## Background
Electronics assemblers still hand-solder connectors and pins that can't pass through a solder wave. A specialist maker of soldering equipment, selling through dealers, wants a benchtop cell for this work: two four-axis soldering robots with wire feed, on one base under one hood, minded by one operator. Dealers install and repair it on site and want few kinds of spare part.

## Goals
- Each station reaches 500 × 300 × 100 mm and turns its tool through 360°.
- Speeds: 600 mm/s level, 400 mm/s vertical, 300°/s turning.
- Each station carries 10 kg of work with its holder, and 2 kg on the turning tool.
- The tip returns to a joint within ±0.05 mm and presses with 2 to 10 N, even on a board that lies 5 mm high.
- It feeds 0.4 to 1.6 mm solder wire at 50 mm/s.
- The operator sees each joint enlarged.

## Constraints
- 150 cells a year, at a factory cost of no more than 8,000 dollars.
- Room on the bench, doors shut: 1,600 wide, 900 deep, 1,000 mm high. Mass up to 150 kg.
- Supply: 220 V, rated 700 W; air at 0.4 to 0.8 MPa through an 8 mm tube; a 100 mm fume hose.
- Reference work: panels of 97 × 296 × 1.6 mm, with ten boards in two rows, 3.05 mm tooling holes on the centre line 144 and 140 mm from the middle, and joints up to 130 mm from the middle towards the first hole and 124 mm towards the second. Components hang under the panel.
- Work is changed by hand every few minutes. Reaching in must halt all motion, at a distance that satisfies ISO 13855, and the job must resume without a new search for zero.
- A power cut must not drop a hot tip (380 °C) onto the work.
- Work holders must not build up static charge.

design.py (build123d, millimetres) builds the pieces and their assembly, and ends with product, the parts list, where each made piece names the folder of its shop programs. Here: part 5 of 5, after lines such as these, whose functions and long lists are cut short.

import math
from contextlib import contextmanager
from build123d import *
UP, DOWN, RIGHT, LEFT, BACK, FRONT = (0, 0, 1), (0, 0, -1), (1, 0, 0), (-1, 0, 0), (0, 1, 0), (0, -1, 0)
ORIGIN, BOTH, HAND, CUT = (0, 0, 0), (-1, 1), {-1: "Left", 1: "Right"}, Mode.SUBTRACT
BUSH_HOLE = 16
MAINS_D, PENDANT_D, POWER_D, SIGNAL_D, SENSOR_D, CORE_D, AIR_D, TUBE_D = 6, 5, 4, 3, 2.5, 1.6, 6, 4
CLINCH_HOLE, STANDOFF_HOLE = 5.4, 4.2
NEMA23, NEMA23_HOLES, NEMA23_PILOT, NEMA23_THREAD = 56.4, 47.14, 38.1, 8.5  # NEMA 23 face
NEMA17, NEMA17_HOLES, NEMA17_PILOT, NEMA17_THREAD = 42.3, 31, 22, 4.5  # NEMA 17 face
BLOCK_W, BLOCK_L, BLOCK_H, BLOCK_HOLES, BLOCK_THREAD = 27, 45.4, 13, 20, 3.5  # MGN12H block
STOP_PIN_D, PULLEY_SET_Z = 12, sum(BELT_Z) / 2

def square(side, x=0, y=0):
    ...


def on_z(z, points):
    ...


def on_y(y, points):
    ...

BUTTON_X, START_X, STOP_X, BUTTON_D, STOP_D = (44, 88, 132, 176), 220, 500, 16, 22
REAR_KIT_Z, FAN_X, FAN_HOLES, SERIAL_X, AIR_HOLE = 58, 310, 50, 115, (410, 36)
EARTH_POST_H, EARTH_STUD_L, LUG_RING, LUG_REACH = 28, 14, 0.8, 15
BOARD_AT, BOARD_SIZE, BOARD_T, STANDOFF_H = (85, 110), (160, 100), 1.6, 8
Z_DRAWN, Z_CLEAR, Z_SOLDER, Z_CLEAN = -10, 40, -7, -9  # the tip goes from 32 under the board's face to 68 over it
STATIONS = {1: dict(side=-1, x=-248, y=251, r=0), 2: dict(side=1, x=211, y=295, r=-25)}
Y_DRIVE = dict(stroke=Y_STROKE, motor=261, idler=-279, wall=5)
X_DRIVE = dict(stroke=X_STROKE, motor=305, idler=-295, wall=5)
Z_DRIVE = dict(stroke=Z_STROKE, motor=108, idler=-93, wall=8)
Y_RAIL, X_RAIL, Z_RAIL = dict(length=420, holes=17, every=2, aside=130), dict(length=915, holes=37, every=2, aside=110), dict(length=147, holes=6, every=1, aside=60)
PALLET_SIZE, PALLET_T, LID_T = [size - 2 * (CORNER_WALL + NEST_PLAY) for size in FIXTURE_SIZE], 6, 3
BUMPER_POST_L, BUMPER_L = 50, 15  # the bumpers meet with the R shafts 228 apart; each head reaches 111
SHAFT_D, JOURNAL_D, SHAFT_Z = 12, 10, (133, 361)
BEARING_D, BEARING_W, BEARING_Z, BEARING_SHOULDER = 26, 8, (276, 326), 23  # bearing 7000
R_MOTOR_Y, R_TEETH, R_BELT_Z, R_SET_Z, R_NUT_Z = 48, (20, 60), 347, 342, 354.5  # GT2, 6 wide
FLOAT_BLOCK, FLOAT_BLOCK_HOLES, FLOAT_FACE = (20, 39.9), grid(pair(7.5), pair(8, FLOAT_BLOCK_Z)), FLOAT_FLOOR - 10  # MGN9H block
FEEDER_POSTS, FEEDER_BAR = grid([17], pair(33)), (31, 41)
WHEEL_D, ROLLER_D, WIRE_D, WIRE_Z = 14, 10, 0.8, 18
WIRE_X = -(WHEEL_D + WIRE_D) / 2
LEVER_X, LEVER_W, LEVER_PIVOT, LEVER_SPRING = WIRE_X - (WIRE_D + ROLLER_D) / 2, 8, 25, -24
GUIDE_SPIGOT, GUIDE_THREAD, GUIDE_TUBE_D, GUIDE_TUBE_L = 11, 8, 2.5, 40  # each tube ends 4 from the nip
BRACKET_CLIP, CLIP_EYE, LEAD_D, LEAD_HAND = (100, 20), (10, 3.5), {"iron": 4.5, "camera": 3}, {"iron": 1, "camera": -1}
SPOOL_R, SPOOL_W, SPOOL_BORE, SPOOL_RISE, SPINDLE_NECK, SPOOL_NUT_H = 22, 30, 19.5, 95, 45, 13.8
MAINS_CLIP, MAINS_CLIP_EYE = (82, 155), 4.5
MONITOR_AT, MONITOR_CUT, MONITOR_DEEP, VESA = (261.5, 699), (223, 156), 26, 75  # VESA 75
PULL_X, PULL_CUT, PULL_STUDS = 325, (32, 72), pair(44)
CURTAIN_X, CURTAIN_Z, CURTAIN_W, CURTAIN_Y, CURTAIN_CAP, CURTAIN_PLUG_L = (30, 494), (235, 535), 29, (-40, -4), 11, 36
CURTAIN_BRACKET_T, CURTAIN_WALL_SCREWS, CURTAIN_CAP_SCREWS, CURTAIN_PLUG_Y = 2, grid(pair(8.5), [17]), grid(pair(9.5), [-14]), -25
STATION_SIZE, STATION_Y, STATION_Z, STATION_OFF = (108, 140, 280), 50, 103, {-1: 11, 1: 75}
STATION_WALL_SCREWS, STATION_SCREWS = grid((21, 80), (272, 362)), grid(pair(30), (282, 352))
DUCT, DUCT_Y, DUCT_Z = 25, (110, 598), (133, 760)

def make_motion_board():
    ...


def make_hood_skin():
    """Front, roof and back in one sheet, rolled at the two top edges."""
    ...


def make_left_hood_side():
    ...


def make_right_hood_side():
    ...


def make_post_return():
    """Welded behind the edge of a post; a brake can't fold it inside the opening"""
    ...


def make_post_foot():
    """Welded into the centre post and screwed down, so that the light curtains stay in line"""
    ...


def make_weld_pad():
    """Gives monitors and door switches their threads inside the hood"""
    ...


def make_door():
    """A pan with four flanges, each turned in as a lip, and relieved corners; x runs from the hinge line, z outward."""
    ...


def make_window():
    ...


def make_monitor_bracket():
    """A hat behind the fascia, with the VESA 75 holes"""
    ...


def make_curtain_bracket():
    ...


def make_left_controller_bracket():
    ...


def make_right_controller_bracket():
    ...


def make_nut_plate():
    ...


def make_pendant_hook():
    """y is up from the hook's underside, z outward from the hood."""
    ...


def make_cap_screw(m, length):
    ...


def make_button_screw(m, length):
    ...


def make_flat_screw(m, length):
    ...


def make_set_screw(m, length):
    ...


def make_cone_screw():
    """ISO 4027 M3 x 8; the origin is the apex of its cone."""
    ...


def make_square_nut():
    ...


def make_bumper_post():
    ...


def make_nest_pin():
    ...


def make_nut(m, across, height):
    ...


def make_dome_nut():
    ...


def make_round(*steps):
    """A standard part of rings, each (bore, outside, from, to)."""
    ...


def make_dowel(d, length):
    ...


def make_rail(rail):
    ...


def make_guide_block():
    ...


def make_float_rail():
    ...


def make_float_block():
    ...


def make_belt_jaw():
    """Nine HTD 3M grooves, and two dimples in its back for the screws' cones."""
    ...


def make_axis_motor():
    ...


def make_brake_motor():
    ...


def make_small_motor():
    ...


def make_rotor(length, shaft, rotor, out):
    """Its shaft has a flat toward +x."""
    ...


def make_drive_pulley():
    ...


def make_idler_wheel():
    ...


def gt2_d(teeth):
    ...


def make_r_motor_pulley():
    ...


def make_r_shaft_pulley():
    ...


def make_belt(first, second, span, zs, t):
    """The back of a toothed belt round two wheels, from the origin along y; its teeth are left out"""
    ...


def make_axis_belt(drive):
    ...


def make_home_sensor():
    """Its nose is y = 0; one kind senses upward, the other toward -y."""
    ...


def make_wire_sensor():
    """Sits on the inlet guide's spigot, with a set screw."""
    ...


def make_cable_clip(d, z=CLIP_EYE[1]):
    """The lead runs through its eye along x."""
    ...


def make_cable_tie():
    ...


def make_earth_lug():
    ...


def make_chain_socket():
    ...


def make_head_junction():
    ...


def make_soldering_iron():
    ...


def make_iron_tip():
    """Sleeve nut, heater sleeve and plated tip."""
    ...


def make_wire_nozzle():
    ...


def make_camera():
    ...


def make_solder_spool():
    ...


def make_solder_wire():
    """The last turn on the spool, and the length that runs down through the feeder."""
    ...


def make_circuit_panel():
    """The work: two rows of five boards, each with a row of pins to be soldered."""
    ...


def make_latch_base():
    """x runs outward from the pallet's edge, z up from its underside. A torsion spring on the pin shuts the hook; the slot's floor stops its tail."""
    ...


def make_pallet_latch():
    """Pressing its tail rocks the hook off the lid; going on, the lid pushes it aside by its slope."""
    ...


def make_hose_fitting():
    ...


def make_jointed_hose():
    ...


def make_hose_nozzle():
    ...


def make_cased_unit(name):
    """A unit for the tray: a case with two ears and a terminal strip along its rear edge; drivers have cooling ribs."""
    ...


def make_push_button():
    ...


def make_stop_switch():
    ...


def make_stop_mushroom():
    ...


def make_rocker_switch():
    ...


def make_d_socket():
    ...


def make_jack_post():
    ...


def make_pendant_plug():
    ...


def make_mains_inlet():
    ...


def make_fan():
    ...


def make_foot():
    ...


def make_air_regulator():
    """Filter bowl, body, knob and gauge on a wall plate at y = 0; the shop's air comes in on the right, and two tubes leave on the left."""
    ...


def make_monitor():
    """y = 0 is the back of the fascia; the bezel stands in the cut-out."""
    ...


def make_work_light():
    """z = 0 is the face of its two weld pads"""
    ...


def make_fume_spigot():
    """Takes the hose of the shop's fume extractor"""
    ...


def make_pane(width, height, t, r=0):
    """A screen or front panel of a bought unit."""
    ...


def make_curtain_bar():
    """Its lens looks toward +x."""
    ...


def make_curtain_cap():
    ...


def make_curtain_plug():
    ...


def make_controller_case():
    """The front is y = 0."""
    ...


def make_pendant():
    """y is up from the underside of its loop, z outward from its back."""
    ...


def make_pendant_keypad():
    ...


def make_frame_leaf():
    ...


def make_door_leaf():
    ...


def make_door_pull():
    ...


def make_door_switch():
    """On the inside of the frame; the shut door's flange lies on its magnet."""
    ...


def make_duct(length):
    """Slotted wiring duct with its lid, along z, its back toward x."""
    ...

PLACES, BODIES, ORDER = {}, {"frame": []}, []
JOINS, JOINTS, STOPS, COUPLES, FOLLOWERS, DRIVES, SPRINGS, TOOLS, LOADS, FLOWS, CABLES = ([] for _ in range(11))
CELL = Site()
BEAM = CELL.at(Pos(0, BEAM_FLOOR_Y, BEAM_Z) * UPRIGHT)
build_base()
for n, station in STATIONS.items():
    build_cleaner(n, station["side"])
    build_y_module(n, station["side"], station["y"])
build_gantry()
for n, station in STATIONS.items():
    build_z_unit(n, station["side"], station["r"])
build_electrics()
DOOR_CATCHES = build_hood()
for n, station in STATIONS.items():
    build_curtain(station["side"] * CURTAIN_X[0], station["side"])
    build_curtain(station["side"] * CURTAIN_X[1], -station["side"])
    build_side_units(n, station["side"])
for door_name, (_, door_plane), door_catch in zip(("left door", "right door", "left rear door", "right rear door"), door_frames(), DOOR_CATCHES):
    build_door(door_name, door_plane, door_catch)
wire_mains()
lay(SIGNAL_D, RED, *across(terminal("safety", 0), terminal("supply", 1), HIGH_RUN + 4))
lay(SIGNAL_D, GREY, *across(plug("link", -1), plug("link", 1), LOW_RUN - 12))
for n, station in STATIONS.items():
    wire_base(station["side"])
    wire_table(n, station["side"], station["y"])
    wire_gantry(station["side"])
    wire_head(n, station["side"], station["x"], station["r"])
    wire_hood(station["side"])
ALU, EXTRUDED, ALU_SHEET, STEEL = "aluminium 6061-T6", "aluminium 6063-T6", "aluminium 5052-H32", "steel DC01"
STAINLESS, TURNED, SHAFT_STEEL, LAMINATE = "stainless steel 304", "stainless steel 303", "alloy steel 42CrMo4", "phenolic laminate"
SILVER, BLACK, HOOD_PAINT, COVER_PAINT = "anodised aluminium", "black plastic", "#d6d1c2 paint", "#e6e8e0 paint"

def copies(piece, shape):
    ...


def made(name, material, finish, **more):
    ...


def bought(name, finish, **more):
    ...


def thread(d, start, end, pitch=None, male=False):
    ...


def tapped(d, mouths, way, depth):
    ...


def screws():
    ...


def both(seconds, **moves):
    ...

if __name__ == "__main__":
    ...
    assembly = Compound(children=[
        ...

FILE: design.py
        *copies("Motion board", make_motion_board()),  # Motion board
        *copies("Hood skin", make_hood_skin()),  # Hood skin
        *copies("Left hood side", make_left_hood_side()),  # Left hood side
        *copies("Right hood side", make_right_hood_side()),  # Right hood side
        *copies("Post return", make_post_return()),  # Post return
        *copies("Post foot", make_post_foot()),  # Post foot
        *copies("Weld pad", make_weld_pad()),  # Weld pad
        *copies("Door", make_door()),  # Door
        *copies("Window", make_window()),  # Window
        *copies("Monitor bracket", make_monitor_bracket()),  # Monitor bracket
        *copies("Curtain bracket", make_curtain_bracket()),  # Curtain bracket
        *copies("Left controller bracket", make_left_controller_bracket()),  # Left controller bracket
        *copies("Right controller bracket", make_right_controller_bracket()),  # Right controller bracket
        *copies("Nut plate", make_nut_plate()),  # Nut plate
        *copies("Pendant hook", make_pendant_hook()),  # Pendant hook
        *copies("X rail", make_rail(X_RAIL)),  # X rail
        *copies("Y rail", make_rail(Y_RAIL)),  # Y rail
        *copies("Z rail", make_rail(Z_RAIL)),  # Z rail
        *copies("Guide block", make_guide_block()),  # Guide block
        *copies("Float rail", make_float_rail()),  # Float rail
        *copies("Float block", make_float_block()),  # Float block
        *copies("Axis motor", make_axis_motor()),  # Axis motor
        *copies("Axis motor rotor", make_rotor(56, 8, 32, 21)),  # Axis motor rotor
        *copies("Brake motor", make_brake_motor()),  # Brake motor
        *copies("Brake motor rotor", make_rotor(56, 8, 32, 21)),  # Brake motor rotor
        *copies("Small motor", make_small_motor()),  # Small motor
        *copies("Small motor rotor", make_rotor(40, 5, 22, 24)),  # Small motor rotor
        *copies("Drive pulley", make_drive_pulley()),  # Drive pulley
        *copies("Idler hub", make_round((4.1, 9, 0, 10))),  # Idler hub
        *copies("Idler wheel", make_idler_wheel()),  # Idler wheel
        *copies("R motor pulley", make_r_motor_pulley()),  # R motor pulley
        *copies("R shaft pulley", make_r_shaft_pulley()),  # R shaft pulley
        *copies("X belt", make_axis_belt(X_DRIVE)),  # X belt
        *copies("Y belt", make_axis_belt(Y_DRIVE)),  # Y belt
        *copies("Z belt", make_axis_belt(Z_DRIVE)),  # Z belt
        *copies("R belt", make_belt(gt2_d(R_TEETH[1]), gt2_d(R_TEETH[0]), R_MOTOR_Y, (R_BELT_Z, R_BELT_Z + 6), 0.6)),  # R belt
        *copies("Belt jaw", make_belt_jaw()),  # Belt jaw
        *copies("Cone screw", make_cone_screw()),  # Cone screw
        *copies("Stop pin", make_round((0, STOP_PIN_D, 0, 12), (0, 5, -5, 0))),  # Stop pin
        *copies("Bumper", make_round((0, 10, 0, BUMPER_L), (0, 4, -6, 0))),  # Bumper
        *copies("Bumper post", make_bumper_post()),  # Bumper post
        *copies("Pallet foot", make_round((0, 10, 0, BUMPER_L), (0, 4, -6, 0))),  # Pallet foot
        *copies("Home sensor", make_home_sensor()),  # Home sensor
        *copies("R home sensor", make_home_sensor()),  # R home sensor
        *copies("Bearing outer ring", make_round((15.7, BEARING_D, 0, BEARING_W))),  # Bearing outer ring
        *copies("Bearing inner ring", make_round((JOURNAL_D, 15.1, 0, BEARING_W))),  # Bearing inner ring
        *copies("Pinch roller hub", make_round((3.1, 5.5, 0, 5.5))),  # Pinch roller hub
        *copies("Pinch roller", make_round((5.6, ROLLER_D, 1, 5))),  # Pinch roller
        *copies("Chain socket", make_chain_socket()),  # Chain socket
        *copies("Head junction", make_head_junction()),  # Head junction
        *copies("Soldering iron", make_soldering_iron()),  # Soldering iron
        *copies("Iron tip", make_iron_tip()),  # Iron tip
        *copies("Wire nozzle", make_wire_nozzle()),  # Wire nozzle
        *copies("Guide tube", make_round((1.9, GUIDE_TUBE_D, -GUIDE_TUBE_L, 0))),  # Guide tube
        *copies("Square nut", make_square_nut()),  # Square nut
        *copies("Camera", make_camera()),  # Camera
        *copies("Thumb screw", make_round((0, 4, 0, 7), (0, 15, 7, 11))),  # Thumb screw
        *copies("Shoulder screw", make_round((0, 3, -6, 0), (0, 3.98, 0, LEVER_W + 0.1), (0, 6, LEVER_W + 0.1, LEVER_W + 3))),  # Shoulder screw
        *copies("Solder spool", make_solder_spool()),  # Solder spool
        *copies("Solder wire", make_solder_wire()),  # Solder wire
        *copies("Circuit panel", make_circuit_panel()),  # Circuit panel
        *copies("Pallet latch", make_pallet_latch()),  # Pallet latch
        *copies("Latch base", make_latch_base()),  # Latch base
        *copies("Nest pin", make_nest_pin()),  # Nest pin
        *copies("Lid magnet", make_round((0, 4, 0, LID_T))),  # Lid magnet
        *copies("Hose fitting", make_hose_fitting()),  # Hose fitting
        *copies("Jointed hose", make_jointed_hose()),  # Jointed hose
        *copies("Hose nozzle", make_hose_nozzle()),  # Hose nozzle
        *copies("Power supply", make_cased_unit("Power supply")),  # Power supply
        *copies("Video supply", make_cased_unit("Video supply")),  # Video supply
        *copies("Axis driver", make_cased_unit("Axis driver")),  # Axis driver
        *copies("Small driver", make_cased_unit("Small driver")),  # Small driver
        *copies("Air valve", make_cased_unit("Air valve")),  # Air valve
        *copies("Safety controller", make_cased_unit("Safety controller")),  # Safety controller
        *copies("Contactor", make_cased_unit("Contactor")),  # Contactor
        *copies("Mains terminal", make_cased_unit("Mains terminal")),  # Mains terminal
        *copies("Mains inlet", make_mains_inlet()),  # Mains inlet
        *copies("Fan", make_fan()),  # Fan
        *copies("D socket", make_d_socket()),  # D socket
        *copies("Pendant plug", make_pendant_plug()),  # Pendant plug
        *copies("Jack post", make_jack_post()),  # Jack post
        *copies("Rocker switch", make_rocker_switch()),  # Rocker switch
        *copies("Red button", make_push_button()),  # Red button
        *copies("Green button", make_push_button()),  # Green button
        *copies("Stop switch", make_stop_switch()),  # Stop switch
        *copies("Stop mushroom", make_stop_mushroom()),  # Stop mushroom
        *copies("Button nut", make_nut(BUTTON_D, 19, 3)),  # Button nut
        *copies("Stop nut", make_round((STOP_D, 27, 0, 4))),  # Stop nut
        *copies("Foot", make_foot()),  # Foot
        *copies("Grommet", make_round((13, BUSH_HOLE, -7, 0), (13, 20, 0, 1.5))),  # Grommet
        *copies("Air regulator", make_air_regulator()),  # Air regulator
        *copies("Monitor", make_monitor()),  # Monitor
        *copies("Monitor screen", make_pane(198, 126, 1)),  # Monitor screen
        *copies("Work light", make_work_light()),  # Work light
        *copies("Fume spigot", make_fume_spigot()),  # Fume spigot
        *copies("Curtain bar", make_curtain_bar()),  # Curtain bar
        *copies("Curtain lens", make_pane(CURTAIN_Z[1] - CURTAIN_Z[0], 20, 1.5)),  # Curtain lens
        *copies("Curtain cap", make_curtain_cap()),  # Curtain cap
        *copies("Curtain plug", make_curtain_plug()),  # Curtain plug
        *copies("Controller case", make_controller_case()),  # Controller case
        *copies("Controller panel", make_pane(STATION_SIZE[0] - 5, STATION_SIZE[2] - 5, 2, 1)),  # Controller panel
        *copies("Controller display", make_pane(47, 35, 0.8, 1)),  # Controller display
        *copies("Controller key", make_round((0, 10.5, 0, 1.5))),  # Controller key
        *copies("Controller switch", make_pane(15, 21, 4, 1)),  # Controller switch
        *copies("Controller foot", make_round((0, 12, -8, 0))),  # Controller foot
        *copies("Pendant", make_pendant()),  # Pendant
        *copies("Pendant screen", make_pane(76, 50, 0.8)),  # Pendant screen
        *copies("Pendant keypad", make_pendant_keypad()),  # Pendant keypad
        *copies("Frame leaf", make_frame_leaf()),  # Frame leaf
        *copies("Door leaf", make_door_leaf()),  # Door leaf
        *copies("Door pull", make_door_pull()),  # Door pull
        *copies("Door switch", make_door_switch()),  # Door switch
        *copies("Upright duct", make_duct(DUCT_Z[1] - DUCT_Z[0])),  # Upright duct
        *copies("Level duct", make_duct(DUCT_Y[1] - DUCT_Y[0] - DUCT)),  # Level duct
        *copies("Float pin", make_dowel(3, 32)),  # Float pin
        *copies("Dowel", make_dowel(4, 10)),  # Dowel
        *copies("Small dowel", make_dowel(3, 8)),  # Small dowel
        *copies("Riser dowel", make_dowel(4, 20)),  # Riser dowel
        *copies("Nut M4", make_nut(4, 7, 3.2)),  # Nut M4
        *copies("Shaft nut", make_nut(10, 16, 5)),  # Shaft nut
        *copies("Dome nut", make_dome_nut()),  # Dome nut
        *copies("Spool nut", make_round((6, 12, 0, 7.8), (6, 24, 7.8, SPOOL_NUT_H))),  # Spool nut
        *copies("Clinch nut", make_round((4, CLINCH_HOLE, -0.9, 0), (4, 7.9, 0, 2))),  # Clinch nut
        *copies("Standoff", make_round((3, STANDOFF_HOLE, 0, STANDOFF_H))),  # Standoff
        *copies("Window stud", make_round((0, 4, 0, 10))),  # Window stud
        *copies("Earth stud", make_round((0, 4, 0, 10))),  # Earth stud
        *copies("Clip stud", make_round((0, 4, 0, 10))),  # Clip stud
        *copies("Nut M5", make_nut(5, 8, 4.7)),  # Nut M5
        *copies("Earth lug", make_earth_lug()),  # Earth lug
        *copies("Sensor grommet", make_round((5.5, 7, -11, 0), (5.5, 9, 0, 0.8))),  # Sensor grommet
        *copies("Z plate grommet", make_round((10, 12, -8, 0), (10, 14, 0, 0.8))),  # Z plate grommet
        *copies("Harness grommet", make_round((20, 22, -6, 0), (20, 25, 0, 0.8))),  # Harness grommet
        *copies("Wire sensor", make_wire_sensor()),  # Wire sensor
        *copies("Iron lead clip", make_cable_clip(LEAD_D["iron"])),  # Iron lead clip
        *copies("Camera lead clip", make_cable_clip(LEAD_D["camera"])),  # Camera lead clip
        *copies("Mains lead clip", make_cable_clip(MAINS_D, MAINS_CLIP_EYE)),  # Mains lead clip
        *copies("Cable tie", make_cable_tie()),  # Cable tie
        *copies("Lid pin", make_dowel(4, 10)),  # Lid pin
        *copies("Button screw M3x6", make_button_screw(3, 6)),  # Button screw M3x6
        *copies("Button screw M3x8", make_button_screw(3, 8)),  # Button screw M3x8
        *copies("Button screw M4x6", make_button_screw(4, 6)),  # Button screw M4x6
        *copies("Button screw M4x8", make_button_screw(4, 8)),  # Button screw M4x8
        *copies("Button screw M4x10", make_button_screw(4, 10)),  # Button screw M4x10
        *copies("Button screw M4x12", make_button_screw(4, 12)),  # Button screw M4x12
        *copies("Button screw M4x14", make_button_screw(4, 14)),  # Button screw M4x14
        *copies("Button screw M4x20", make_button_screw(4, 20)),  # Button screw M4x20
        *copies("Button screw M5x8", make_button_screw(5, 8)),  # Button screw M5x8
        *copies("Button screw M5x16", make_button_screw(5, 16)),  # Button screw M5x16
        *copies("Button screw M5x20", make_button_screw(5, 20)),  # Button screw M5x20
        *copies("Cap screw M3x6", make_cap_screw(3, 6)),  # Cap screw M3x6
        *copies("Cap screw M3x8", make_cap_screw(3, 8)),  # Cap screw M3x8
        *copies("Cap screw M3x10", make_cap_screw(3, 10)),  # Cap screw M3x10
        *copies("Cap screw M3x12", make_cap_screw(3, 12)),  # Cap screw M3x12
        *copies("Cap screw M3x16", make_cap_screw(3, 16)),  # Cap screw M3x16
        *copies("Cap screw M3x20", make_cap_screw(3, 20)),  # Cap screw M3x20
        *copies("Cap screw M3x40", make_cap_screw(3, 40)),  # Cap screw M3x40
        *copies("Cap screw M4x6", make_cap_screw(4, 6)),  # Cap screw M4x6
        *copies("Cap screw M4x12", make_cap_screw(4, 12)),  # Cap screw M4x12
        *copies("Cap screw M4x16", make_cap_screw(4, 16)),  # Cap screw M4x16
        *copies("Cap screw M4x20", make_cap_screw(4, 20)),  # Cap screw M4x20
        *copies("Cap screw M4x35", make_cap_screw(4, 35)),  # Cap screw M4x35
        *copies("Cap screw M4x40", make_cap_screw(4, 40)),  # Cap screw M4x40
        *copies("Cap screw M4x55", make_cap_screw(4, 55)),  # Cap screw M4x55
        *copies("Cap screw M5x8", make_cap_screw(5, 8)),  # Cap screw M5x8
        *copies("Cap screw M5x50", make_cap_screw(5, 50)),  # Cap screw M5x50
        *copies("Cap screw M6x20", make_cap_screw(6, 20)),  # Cap screw M6x20
        *copies("Flat screw M5x16", make_flat_screw(5, 16)),  # Flat screw M5x16
        *copies("Flat screw M5x25", make_flat_screw(5, 25)),  # Flat screw M5x25
        *copies("Set screw M3x4", make_set_screw(3, 4)),  # Set screw M3x4
        *copies("Set screw M3x6", make_set_screw(3, 6)),  # Set screw M3x6
        *copies("Set screw M4x4", make_set_screw(4, 4)),  # Set screw M4x4
        *copies("Set screw M4x8", make_set_screw(4, 8)),  # Set screw M4x8
    ])

    product = {
        "name": "Dual-station soldering robot cell",
        "yearly": 150,
        "pieces": {
            **made("Left side profile", EXTRUDED, SILVER),
            **made("Right side profile", EXTRUDED, SILVER),
            **made("Front member", ALU, "aluminium"),
            **made("Middle member", ALU, "aluminium"),
            **made("Rear member", ALU, "aluminium"),
            **made("Nose profile", EXTRUDED, SILVER),
            **made("Nose end plate", STAINLESS, "stainless steel"),
            **made("Prop", ALU, "aluminium"),
            **made("Deck strip", ALU_SHEET, SILVER),
            **made("Post plate", ALU_SHEET, SILVER),
            **made("Left inner panel", ALU_SHEET, SILVER),

            **made("Left outer panel", ALU_SHEET, SILVER),
            **made("Right inner panel", ALU_SHEET, SILVER),
            **made("Right outer panel", ALU_SHEET, SILVER),
            **made("Electrics tray", "galvanised steel DX51D", "zinc steel"),
            **made("Rear panel", ALU_SHEET, HOOD_PAINT),
            **made("Earth post", TURNED, "stainless steel", threads=[thread(5, (0, 0, -2), (0, 0, -EARTH_STUD_L), male=True)]),
            **made("Y bed", EXTRUDED, SILVER),
            **made("Y cover", EXTRUDED, SILVER),
            **made("Y end plate", STAINLESS, "stainless steel"),
            **made("Belt clamp", ALU, "aluminium"),
            **made("Y saddle", ALU, "aluminium"),
            **made("Table riser", ALU, "aluminium"),
            **made("Table plate", ALU, SILVER),
            **made("Fixture base", LAMINATE, BLACK),
            **made("Fixture post", TURNED, "stainless steel"),
            **made("Corner block", LAMINATE, BLACK),
            **made("Pallet", LAMINATE, BLACK),
            **made("Pallet lid", LAMINATE, BLACK),
            **made("Column", EXTRUDED, SILVER),
            **made("X beam", EXTRUDED, SILVER),
            **made("Beam end plate", ALU, SILVER),
            **made("Lower beam cover", EXTRUDED, SILVER),
            **made("Upper beam cover", EXTRUDED, SILVER),
            **made("Glide pad", "acetal (POM)", "white plastic"),
            **made("Beam back cover", ALU_SHEET, SILVER),
            **made("X carriage", ALU, "aluminium"),
            **made("Carriage spacer", ALU, "aluminium"),
            **made("Z plate", ALU, "aluminium"),
            **made("Z slide", ALU, "aluminium"),
            **made("Z cover", STEEL, COVER_PAINT),
            **made("Z cover top", STEEL, COVER_PAINT),
            **made("R housing", ALU, "aluminium"),
            **made("R motor plate", ALU_SHEET, "aluminium"),
            **made("R shaft", SHAFT_STEEL, "chrome", threads=[thread(10, (0, 0, R_NUT_Z - 1), (0, 0, SHAFT_Z[1]), 1, True)]),
            **made("R stop ring", "acetal (POM)", BLACK),
            **made("Inner spacer", TURNED, "stainless steel"),
            **made("Outer spacer", TURNED, "stainless steel"),
            **made("Shaft clamp", ALU, SILVER),
            **made("Arc bracket", ALU, SILVER),
            **made("Iron bracket", ALU, SILVER),
            **made("Iron holder", ALU, SILVER),
            **made("Nozzle ring", ALU, SILVER),
            **made("Nozzle rod", TURNED, "stainless steel"),
            **made("Swivel post", TURNED, "stainless steel"),
            **made("Nozzle link", STAINLESS, "stainless steel"),
            **made("Camera holder", ALU, SILVER),
            **made("Float spring", STAINLESS, "stainless steel"),
            **made("Pinch spring", "spring steel", "steel"),
            **made("Feeder bracket", ALU_SHEET, "aluminium"),
            **made("Feeder post", ALU, "aluminium"),
            **made("Feeder body", ALU, SILVER, threads=[thread(6, (WIRE_X, s * FEEDER_BAR[1], WIRE_Z), (WIRE_X, s * FEEDER_BAR[0], WIRE_Z)) for s in BOTH]),
            **made("Pinch lever", ALU, "aluminium"),
            **made("Feed wheel", "stainless steel 420", "stainless steel"),
            **made("Wire guide", ALU, "aluminium", threads=[thread(6, (0, 0, -2), (0, 0, -10), male=True)]),
            **made("Spool spindle", ALU, "aluminium"),
            **made("Dross box", STEEL, "black paint"),
            **made("Dross box side", STEEL, "black paint"),
            **made("Dross shelf", STEEL, "black paint"),
            **made("Dross drawer", ALU, SILVER),
            **made("Motion board", "FR4", "#1d7a4a plastic"),
            **made("Hood skin", STEEL, HOOD_PAINT),
            **made("Left hood side", STEEL, HOOD_PAINT),
            **made("Right hood side", STEEL, HOOD_PAINT),
            **made("Post return", STEEL, HOOD_PAINT),
            **made("Post foot", STEEL, HOOD_PAINT),
            **made("Weld pad", STEEL, HOOD_PAINT),
            **made("Door", STEEL, HOOD_PAINT),
            **made("Window", "acrylic", "#0b2fa6 plastic"),
            **made("Monitor bracket", "galvanised steel DX51D", "zinc steel"),
            **made("Curtain bracket", STEEL, "black paint"),
            **made("Left controller bracket", STEEL, COVER_PAINT),
            **made("Right controller bracket", STEEL, COVER_PAINT),
            **made("Nut plate", STEEL, HOOD_PAINT),
            **made("Pendant hook", STAINLESS, "stainless steel"),
            "X rail": bought("linear guide MGN12H", "steel", material="bearing steel 100Cr6"),
            "Y rail": bought("linear guide MGN12H", "steel", material="bearing steel 100Cr6"),
            "Z rail": bought("linear guide MGN12H", "steel", material="bearing steel 100Cr6"),
            "Guide block": bought("linear guide MGN12H", "steel", material="bearing steel 100Cr6", threads=tapped(3, on_z(BLOCK_H, square(BLOCK_HOLES)), DOWN, BLOCK_THREAD)),
            "Float rail": bought("linear guide MGN9H, light preload", "steel", material="bearing steel 100Cr6"),
            "Float block": bought("linear guide MGN9H, light preload", "steel", material="bearing steel 100Cr6", threads=tapped(3, on_y(FLOAT_FACE, FLOAT_BLOCK_HOLES), BACK, 3)),
            "Axis motor": bought("stepper motor NEMA 23, 56 long, M4 flange holes, 24 V 2.8 A 1.2 N m", "black paint", grams=520, threads=tapped(4, on_z(0, square(NEMA23_HOLES)), DOWN, NEMA23_THREAD)),
            "Axis motor rotor": bought("stepper motor NEMA 23, 56 long, M4 flange holes, 24 V 2.8 A 1.2 N m", "steel", grams=200),
            "Brake motor": bought("stepper motor NEMA 23, M4 flange holes, 24 V 2.8 A 1.2 N m, with power-off brake of 1.2 N m", "black paint", grams=850, threads=tapped(4, on_z(0, square(NEMA23_HOLES)), DOWN, NEMA23_THREAD)),
            "Brake motor rotor": bought("stepper motor NEMA 23, M4 flange holes, 24 V 2.8 A 1.2 N m, with power-off brake of 1.2 N m", "steel", grams=200),
            "Small motor": bought("stepper motor NEMA 17, 40 long, 24 V 1.5 A 0.4 N m", "black paint", grams=220, threads=tapped(3, on_z(0, square(NEMA17_HOLES)), DOWN, NEMA17_THREAD)),
            "Small motor rotor": bought("stepper motor NEMA 17, 40 long, 24 V 1.5 A 0.4 N m", "steel", grams=60),
            "Drive pulley": bought("timing pulley HTD 3M, 20 teeth, bore 8", "aluminium", material=ALU, threads=tapped(4, [(8, 0, PULLEY_SET_Z)], LEFT, 4)),
            "Idler hub": bought("idler pulley HTD 3M, 20 teeth, on ball bearings", "steel", grams=3),
            "Idler wheel": bought("idler pulley HTD 3M, 20 teeth, on ball bearings", "aluminium", material=ALU),
            "R motor pulley": bought("timing pulley GT2, 20 teeth, bore 5", "aluminium", material=ALU, threads=tapped(3, [(7, 0, R_SET_Z)], LEFT, 4.5)),
            "R shaft pulley": bought("timing pulley GT2, 60 teeth, bore 10", "aluminium", material=ALU, threads=tapped(4, [(-10, 0, R_SET_Z)], RIGHT, 5)),
            "X belt": bought("timing belt HTD 1260-3M-9", "black rubber", material="rubber CR"),
            "Y belt": bought("timing belt HTD 1140-3M-9", "black rubber", material="rubber CR"),
            "Z belt": bought("timing belt HTD 462-3M-9", "black rubber", material="rubber CR"),
            "R belt": bought("timing belt GT2 180-6", "black rubber", material="rubber CR"),
            "Belt jaw": bought("toothed clamp plate HTD 3M, 9 wide", "aluminium", material=ALU),
            "Cone screw": bought("set screw M3 x 8 with cone point", "blackened steel", material="bolt steel 23MnB4", threads=[thread(3, (0, 0, 8.4), (0, 0, 1.5), male=True)]),
            "Stop pin": bought("stop pin 12 x 12, steel in a urethane jacket, with M5 stud", "black rubber", grams=6, threads=[thread(5, ORIGIN, (0, 0, -5), male=True)]),
            "Bumper": bought("rubber bumper 10 x 15 with M4 stud", "black rubber", grams=3, threads=[thread(4, ORIGIN, (0, 0, -6), male=True)]),
            "Bumper post": bought("hexagon spacer M4 x 50, male and female", "zinc steel", material="free-cutting steel 11SMnPb30",
                                  threads=[thread(4, ORIGIN, (0, 0, -6), male=True), *tapped(4, [(0, 0, BUMPER_POST_L)], DOWN, 8)]),
            "Pallet foot": bought("rubber bumper 10 x 15 with M4 stud", "black rubber", grams=3, threads=[thread(4, ORIGIN, (0, 0, -6), male=True)]),
            "Home sensor": bought("inductive proximity sensor 8 x 8, top face, 2.5 mm, PNP, 24 V 15 mA", "#e07818 plastic", grams=4),
            "R home sensor": bought("inductive proximity sensor 8 x 8, end face, 2.5 mm, PNP, 24 V 15 mA", "#e07818 plastic", grams=4),
            "Bearing outer ring": bought("angular contact ball bearing 7000, 10 x 26 x 8, matched back to back", "steel", material="bearing steel 100Cr6"),
            "Bearing inner ring": bought("angular contact ball bearing 7000, 10 x 26 x 8, matched back to back", "steel", material="bearing steel 100Cr6"),
            "Pinch roller hub": bought("track roller 3 x 10 x 5", "steel", material="bearing steel 100Cr6"),
            "Pinch roller": bought("track roller 3 x 10 x 5", "steel", material="bearing steel 100Cr6"),
            "Chain socket": bought("energy chain anchor with multipole socket, 5 A a pin", BLACK, grams=30),
            "Head junction": bought("junction box with chain anchor and keyed sockets, 5 A a pin", BLACK, grams=60),
            "Soldering iron": bought("robot soldering iron 48 V 200 W with thermocouple and tip", "aluminium", grams=55),
            "Iron tip": bought("robot soldering iron 48 V 200 W with thermocouple and tip", "steel", grams=20),
            "Wire nozzle": bought("solder feed needle with tube nut; bore 1.2 fitted, 0.8 and 1.9 supplied, for wire 0.4 to 1.6", "stainless steel", material=STAINLESS),
            "Guide tube": bought("stainless capillary 2.5 x 0.3, 40 long, mouths countersunk", "stainless steel", material=STAINLESS),
            "Square nut": bought("square nut M3, DIN 562", "steel", material="mild steel S235", threads=[thread(3, ORIGIN, (0, 0, 1.8))]),
            "Camera": bought("pen microscope camera 10 mm, 12 V 1 W", "chrome", grams=25),
            "Thumb screw": bought("knurled thumb screw M4", "stainless steel", material=STAINLESS, threads=[thread(4, (0, 0, 7), ORIGIN, male=True)]),
            "Shoulder screw": bought("shoulder screw 4 x 8, M3", "steel", material="bolt steel 23MnB4", threads=[thread(3, ORIGIN, (0, 0, -6), male=True)]),
            "Solder spool": bought("spool of solder wire, 250 g", "#1f9a55 plastic", grams=260, prop=True),
            "Solder wire": bought("cored solder wire 0.8", "steel", flexible=True),
            "Circuit panel": bought("panel of ten workpieces", "#1d7a4a plastic", grams=80, prop=True),
            "Pallet latch": bought("sprung rocker latch for pallets", "stainless steel", material=STAINLESS),
            "Latch base": bought("sprung rocker latch for pallets", "stainless steel", material=STAINLESS),
            "Nest pin": bought("tapered locating pin 5.96, hardened, shank 4 m6", "steel", material="tool steel O1"),
            "Lid magnet": bought("samarium cobalt magnet 4 x 3", "chrome", grams=0.3),
            "Hose fitting": bought("jointed air hose 1/4 inch with fitting and nozzle", "#f0662a plastic", threads=[thread(10, ORIGIN, (0, 9, 0), 1, True)]),
            "Jointed hose": bought("jointed air hose 1/4 inch with fitting and nozzle", "#1522c4 plastic"),
            "Hose nozzle": bought("jointed air hose 1/4 inch with fitting and nozzle", "#f0662a plastic"),
            "Power supply": bought("enclosed power supply 220 V to 24 V 200 W", "aluminium", grams=700),
            "Video supply": bought("enclosed power supply 220 V to 12 V 35 W", "aluminium", grams=230),
            "Axis driver": bought("stepper driver DM542, 24 V 4.2 A", "black plastic", grams=280),
            "Small driver": bought("stepper driver DM422, 24 V 2.2 A", "black plastic", grams=100),
            "Air valve": bought("solenoid air valve 24 V 2.5 W", "aluminium", grams=100),
            "Safety controller": bought("safety controller with four safe outputs, contactor monitoring and manual reset, 24 V 3 W", "#e8c010 plastic", grams=220),
            "Contactor": bought("contactor 20 A, four poles and mirror contact, coil 24 V 3 W", "grey plastic", grams=200),
            "Mains terminal": bought("covered terminal block with earth stud, 250 V 15 A", "grey plastic", grams=35),
            "Mains inlet": bought("mains inlet IEC C14 with filter and fuse, 250 V 6 A", BLACK, grams=90),
            "Fan": bought("fan 60 x 15, 24 V 2 W", BLACK, grams=35, threads=tapped(4, on_z(0, square(FAN_HOLES)), UP, 15)),
            "D socket": bought("D-sub socket, 15 pins", "steel", grams=12),
            "Pendant plug": bought("D-sub plug, 15 pins, with hood", BLACK, grams=20),
            "Jack post": bought("jack post M3", "steel", material="brass C360", threads=[thread(3, ORIGIN, (0, 0, -5), male=True), thread(3, (0, 0, 5), (0, 0, 1))]),
            "Rocker switch": bought("lit rocker switch for panels to 4 mm, 250 V 15 A", "#3a1410 plastic", material="PA6"),
            "Red button": bought("push button switch 16 mm, red, 24 V 1 A", "#e8353c plastic", grams=14, threads=[thread(BUTTON_D, ORIGIN, (0, 0, -22), 1, True)]),
            "Green button": bought("push button switch 16 mm, green, 24 V 1 A", "#19c8a0 plastic", grams=14, threads=[thread(BUTTON_D, ORIGIN, (0, 0, -22), 1, True)]),
            "Stop switch": bought("emergency stop switch 22 mm, two NC contacts, 24 V 3 A", "#f09a30 plastic", grams=30, threads=[thread(STOP_D, ORIGIN, (0, 0, -25), 1, True)]),
            "Stop mushroom": bought("emergency stop switch 22 mm, two NC contacts, 24 V 3 A", "#c4202e plastic", grams=10),
            "Button nut": bought("panel nut M16 x 1", "steel", material="brass C360", threads=[thread(BUTTON_D, ORIGIN, (0, 0, 3), 1)]),
            "Stop nut": bought("panel ring nut M22 x 1", "steel", material="brass C360", threads=[thread(STOP_D, ORIGIN, (0, 0, 4), 1)]),
            "Foot": bought("machine foot 38 with M8 stud", "black rubber", grams=30, threads=[thread(8, ORIGIN, (0, 0, 10), male=True)]),
            "Grommet": bought("grommet for a 16 hole", "black rubber", material="rubber EPDM"),
            "Air regulator": bought("air filter regulator with gauge, 10 bar", "dark grey paint", grams=250),
            "Monitor": bought("monitor 10 inch, 12 V 8 W", BLACK, grams=620, threads=tapped(4, on_y(MONITOR_DEEP, square(VESA)), FRONT, 8)),
            "Monitor screen": bought("monitor 10 inch, 12 V 8 W", "#27508c plastic", grams=60),
            "Work light": bought("LED light bar 600, 12 V 8 W", "white plastic", grams=220),
            "Fume spigot": bought("duct flange 100", "zinc steel", material="galvanised steel DX51D"),
            "Curtain bar": bought("safety light curtain sensor unit, type 4, 300 mm, 24 V 3 W", "#e0a400 paint", grams=330),
            "Curtain lens": bought("safety light curtain sensor unit, type 4, 300 mm, 24 V 3 W", BLACK),
            "Curtain cap": bought("safety light curtain sensor unit, type 4, 300 mm, 24 V 3 W", BLACK, threads=tapped(3, on_z(0, CURTAIN_CAP_SCREWS), DOWN, 8)),
            "Curtain plug": bought("safety light curtain sensor unit, type 4, 300 mm, 24 V 3 W", BLACK),
            "Controller case": bought("soldering temperature controller 220 V 200 W with thermostat, heat-enable input, thermal cut-out and fuse", "#e6e6e2 paint", grams=2600,
                                      threads=tapped(4, [(x, STATION_SIZE[1], z - STATION_Z) for x, z in STATION_SCREWS], FRONT, 8)),
            "Controller panel": bought("soldering temperature controller 220 V 200 W with thermostat, heat-enable input, thermal cut-out and fuse", BLACK),
            "Controller display": bought("soldering temperature controller 220 V 200 W with thermostat, heat-enable input, thermal cut-out and fuse", "#34383c plastic"),
            "Controller key": bought("soldering temperature controller 220 V 200 W with thermostat, heat-enable input, thermal cut-out and fuse", "#d8b420 plastic"),
            "Controller switch": bought("soldering temperature controller 220 V 200 W with thermostat, heat-enable input, thermal cut-out and fuse", "#a81828 plastic"),
            "Controller foot": bought("soldering temperature controller 220 V 200 W with thermostat, heat-enable input, thermal cut-out and fuse", BLACK),
            "Pendant": bought("teach pendant 24 V 2 W", "#35363a plastic", grams=380),
            "Pendant screen": bought("teach pendant 24 V 2 W", "#5b9cff plastic"),
            "Pendant keypad": bought("teach pendant 24 V 2 W", "#9aa0a0 plastic"),
            "Frame leaf": bought("die-cast hinge 40 x 48", "chrome", material="zinc"),
            "Door leaf": bought("die-cast hinge 40 x 48", "chrome", material="zinc"),
            "Door pull": bought("recessed pull with two M4 studs", "chrome", material="zinc", threads=[thread(4, (0, y, 0), (0, y, -5.5), male=True) for y in PULL_STUDS]),
            "Door switch": bought("magnetic door catch of 40 N with safety switch, 24 V 0.1 A", "grey plastic", grams=30),
            "Upright duct": bought("slotted wiring duct 25 x 25, self-adhesive, long", "#c4ccd4 plastic", material="PVC"),
            "Level duct": bought("slotted wiring duct 25 x 25, self-adhesive, short", "#c4ccd4 plastic", material="PVC"),
            "Float pin": bought("ISO2338 3x32", "steel"),
            "Dowel": bought("ISO2338 4x10", "steel"),
            "Small dowel": bought("ISO2338 3x8", "steel"),
            "Riser dowel": bought("ISO2338 4x20", "steel"),
            "Nut M4": bought("ISO4032 M4", "steel"),
            "Shaft nut": bought("ISO4035 M10x1", "steel"),
            "Dome nut": bought("DIN1587 M4", "steel"),
            "Spool nut": bought("DIN466 M6", "steel"),
            "Clinch nut": bought("CLINCH M4", "steel"),
            "Standoff": bought("STANDOFF M3x8", "steel"),
            "Window stud": bought("STUD M4x10", HOOD_PAINT),
            "Earth stud": bought("STUD M4x10", "steel"),
            "Clip stud": bought("STUD M4x10", HOOD_PAINT),
            "Nut M5": bought("ISO4032 M5", "steel"),
            "Earth lug": bought("earth lug with toothed lock washer ring", "steel", material="brass C260"),
            "Sensor grommet": bought("grommet for a 7 hole", "black rubber", material="rubber EPDM"),
            "Z plate grommet": bought("grommet for a 12 hole", "black rubber", material="rubber EPDM"),
            "Harness grommet": bought("grommet for a 22 hole", "black rubber", material="rubber EPDM"),
            "Wire sensor": bought("optical ring sensor for broken wire, PNP, 24 V 15 mA", BLACK, grams=5, threads=tapped(3, [(7.5, 0, 9)], LEFT, 4)),
            "Iron lead clip": bought("cable clamp, P-clip 4.5", BLACK, material="PA6"),
            "Camera lead clip": bought("cable clamp, P-clip 3", BLACK, material="PA6"),
            "Mains lead clip": bought("cable clamp, P-clip 6", BLACK, material="PA6"),
            "Cable tie": bought("cable tie 3.6", "white plastic", material="PA6", flexible=True),
            "Lid pin": bought("grooved pin ISO 8740 4 x 10", "steel", material="free-cutting steel 11SMnPb30"),
            **screws(),
        },
        "bodies": BODIES, "joins": JOINS, "joints": JOINTS, "stops": STOPS, "couples": COUPLES, "followers": FOLLOWERS, "springs": SPRINGS,
        "drives": DRIVES, "tools": TOOLS, "carries": LOADS, "order": ORDER,
        # 220 V, 2.9 A at most, as the irons heat in turn: inlet with a 6 A fuse, terminal block, main rocker, then both 24 V supplies and, through both contactors, both temperature controllers.
        #   The second rocker switches only the 12 V supply. Earth goes to tray, rear panel, the four deck panels and both earth posts, and on to the tables, the hood and the controllers' brackets.
        # 24 V, 8.8 A a station, 7.4 A at most drawn: straight to motion board, fan and (right supply) safety controller; through a pole of each contactor, in series, to its five drivers.
        # 12 V, 3 A, 2.2 A drawn: work light, both monitors, and through each its camera. 48 V, 4.2 A: from each temperature controller to its iron, with the thermocouple pair.
        # X, Y and Z motors, 2.8 A: DM542 drivers. R and feed motors, 1.5 A: DM422. Step and direction come from the board's five driver plugs.
        #   Y's lead stays in the base, X's climbs the column; Z, R and feed go on through chain socket, energy chain and head junction.
        # Z brake and air valve: the board's output plug. Four home sensors and the wire sensor: its home plug. Five buttons: its button plug. Pendant and RS232: their own plugs.
        # Heater plug: the temperature controller's ready and alarm contacts, and its heat-enable input, by which the boards let only one iron heat at a time;
        #   no cycle starts and no wire is fed to a cold tip.
        # Link plug: the X strokes overlap, so the boards exchange their X positions and targets, and keep the R shafts 240 apart; without an answer neither moves inward.
        # Safety controller, SAFE: either stop button or any door switch drops both contactors, which cuts all drivers and both heaters, and closes the Z brakes.
        #   They close again only on a reset button (beside each green one), and only if both mirror contacts showed them open; the axes are then homed.
        # Safety controller, RUN: the hood is one room, so either curtain halts both robots. The boards brake at once and lift the tips; 1 s later RUN drops, and with it
        #   the air valves and the 5 V of the drivers' step inputs. The motors keep their current and their position. With both curtains clear, a green button restarts.
        "cables": CABLES,
        "show": [both(0.3, X=(-13, -6), Y=(29, 34)), both(0.3, Z=Z_SOLDER), both(0.3, Feed=90), both(0.4, Z=Z_CLEAR), both(0.8, X=(-61, -54), Y=(135, -137), R=(150, -150)),
                 both(0.4, Z=Z_SOLDER), both(0.8, Y=(159, -113), Feed=360), both(0.4, Z=55), both(0.8, X=(112, 149), Y=(-93, -137), R=(-40, 40)), both(0.2, R=0), both(0.4, Z=Z_CLEAN),
                 both(0.4, Z=Z_CLEAR), both(0.6, X=0, Y=0), both(0.3, Z=0)],
        "spec": {"grams": 120000, "volts": 220, "watts": 700, "flows": FLOWS, "hot": {f"Iron tip-{n}": 380 for n in STATIONS}},
    }
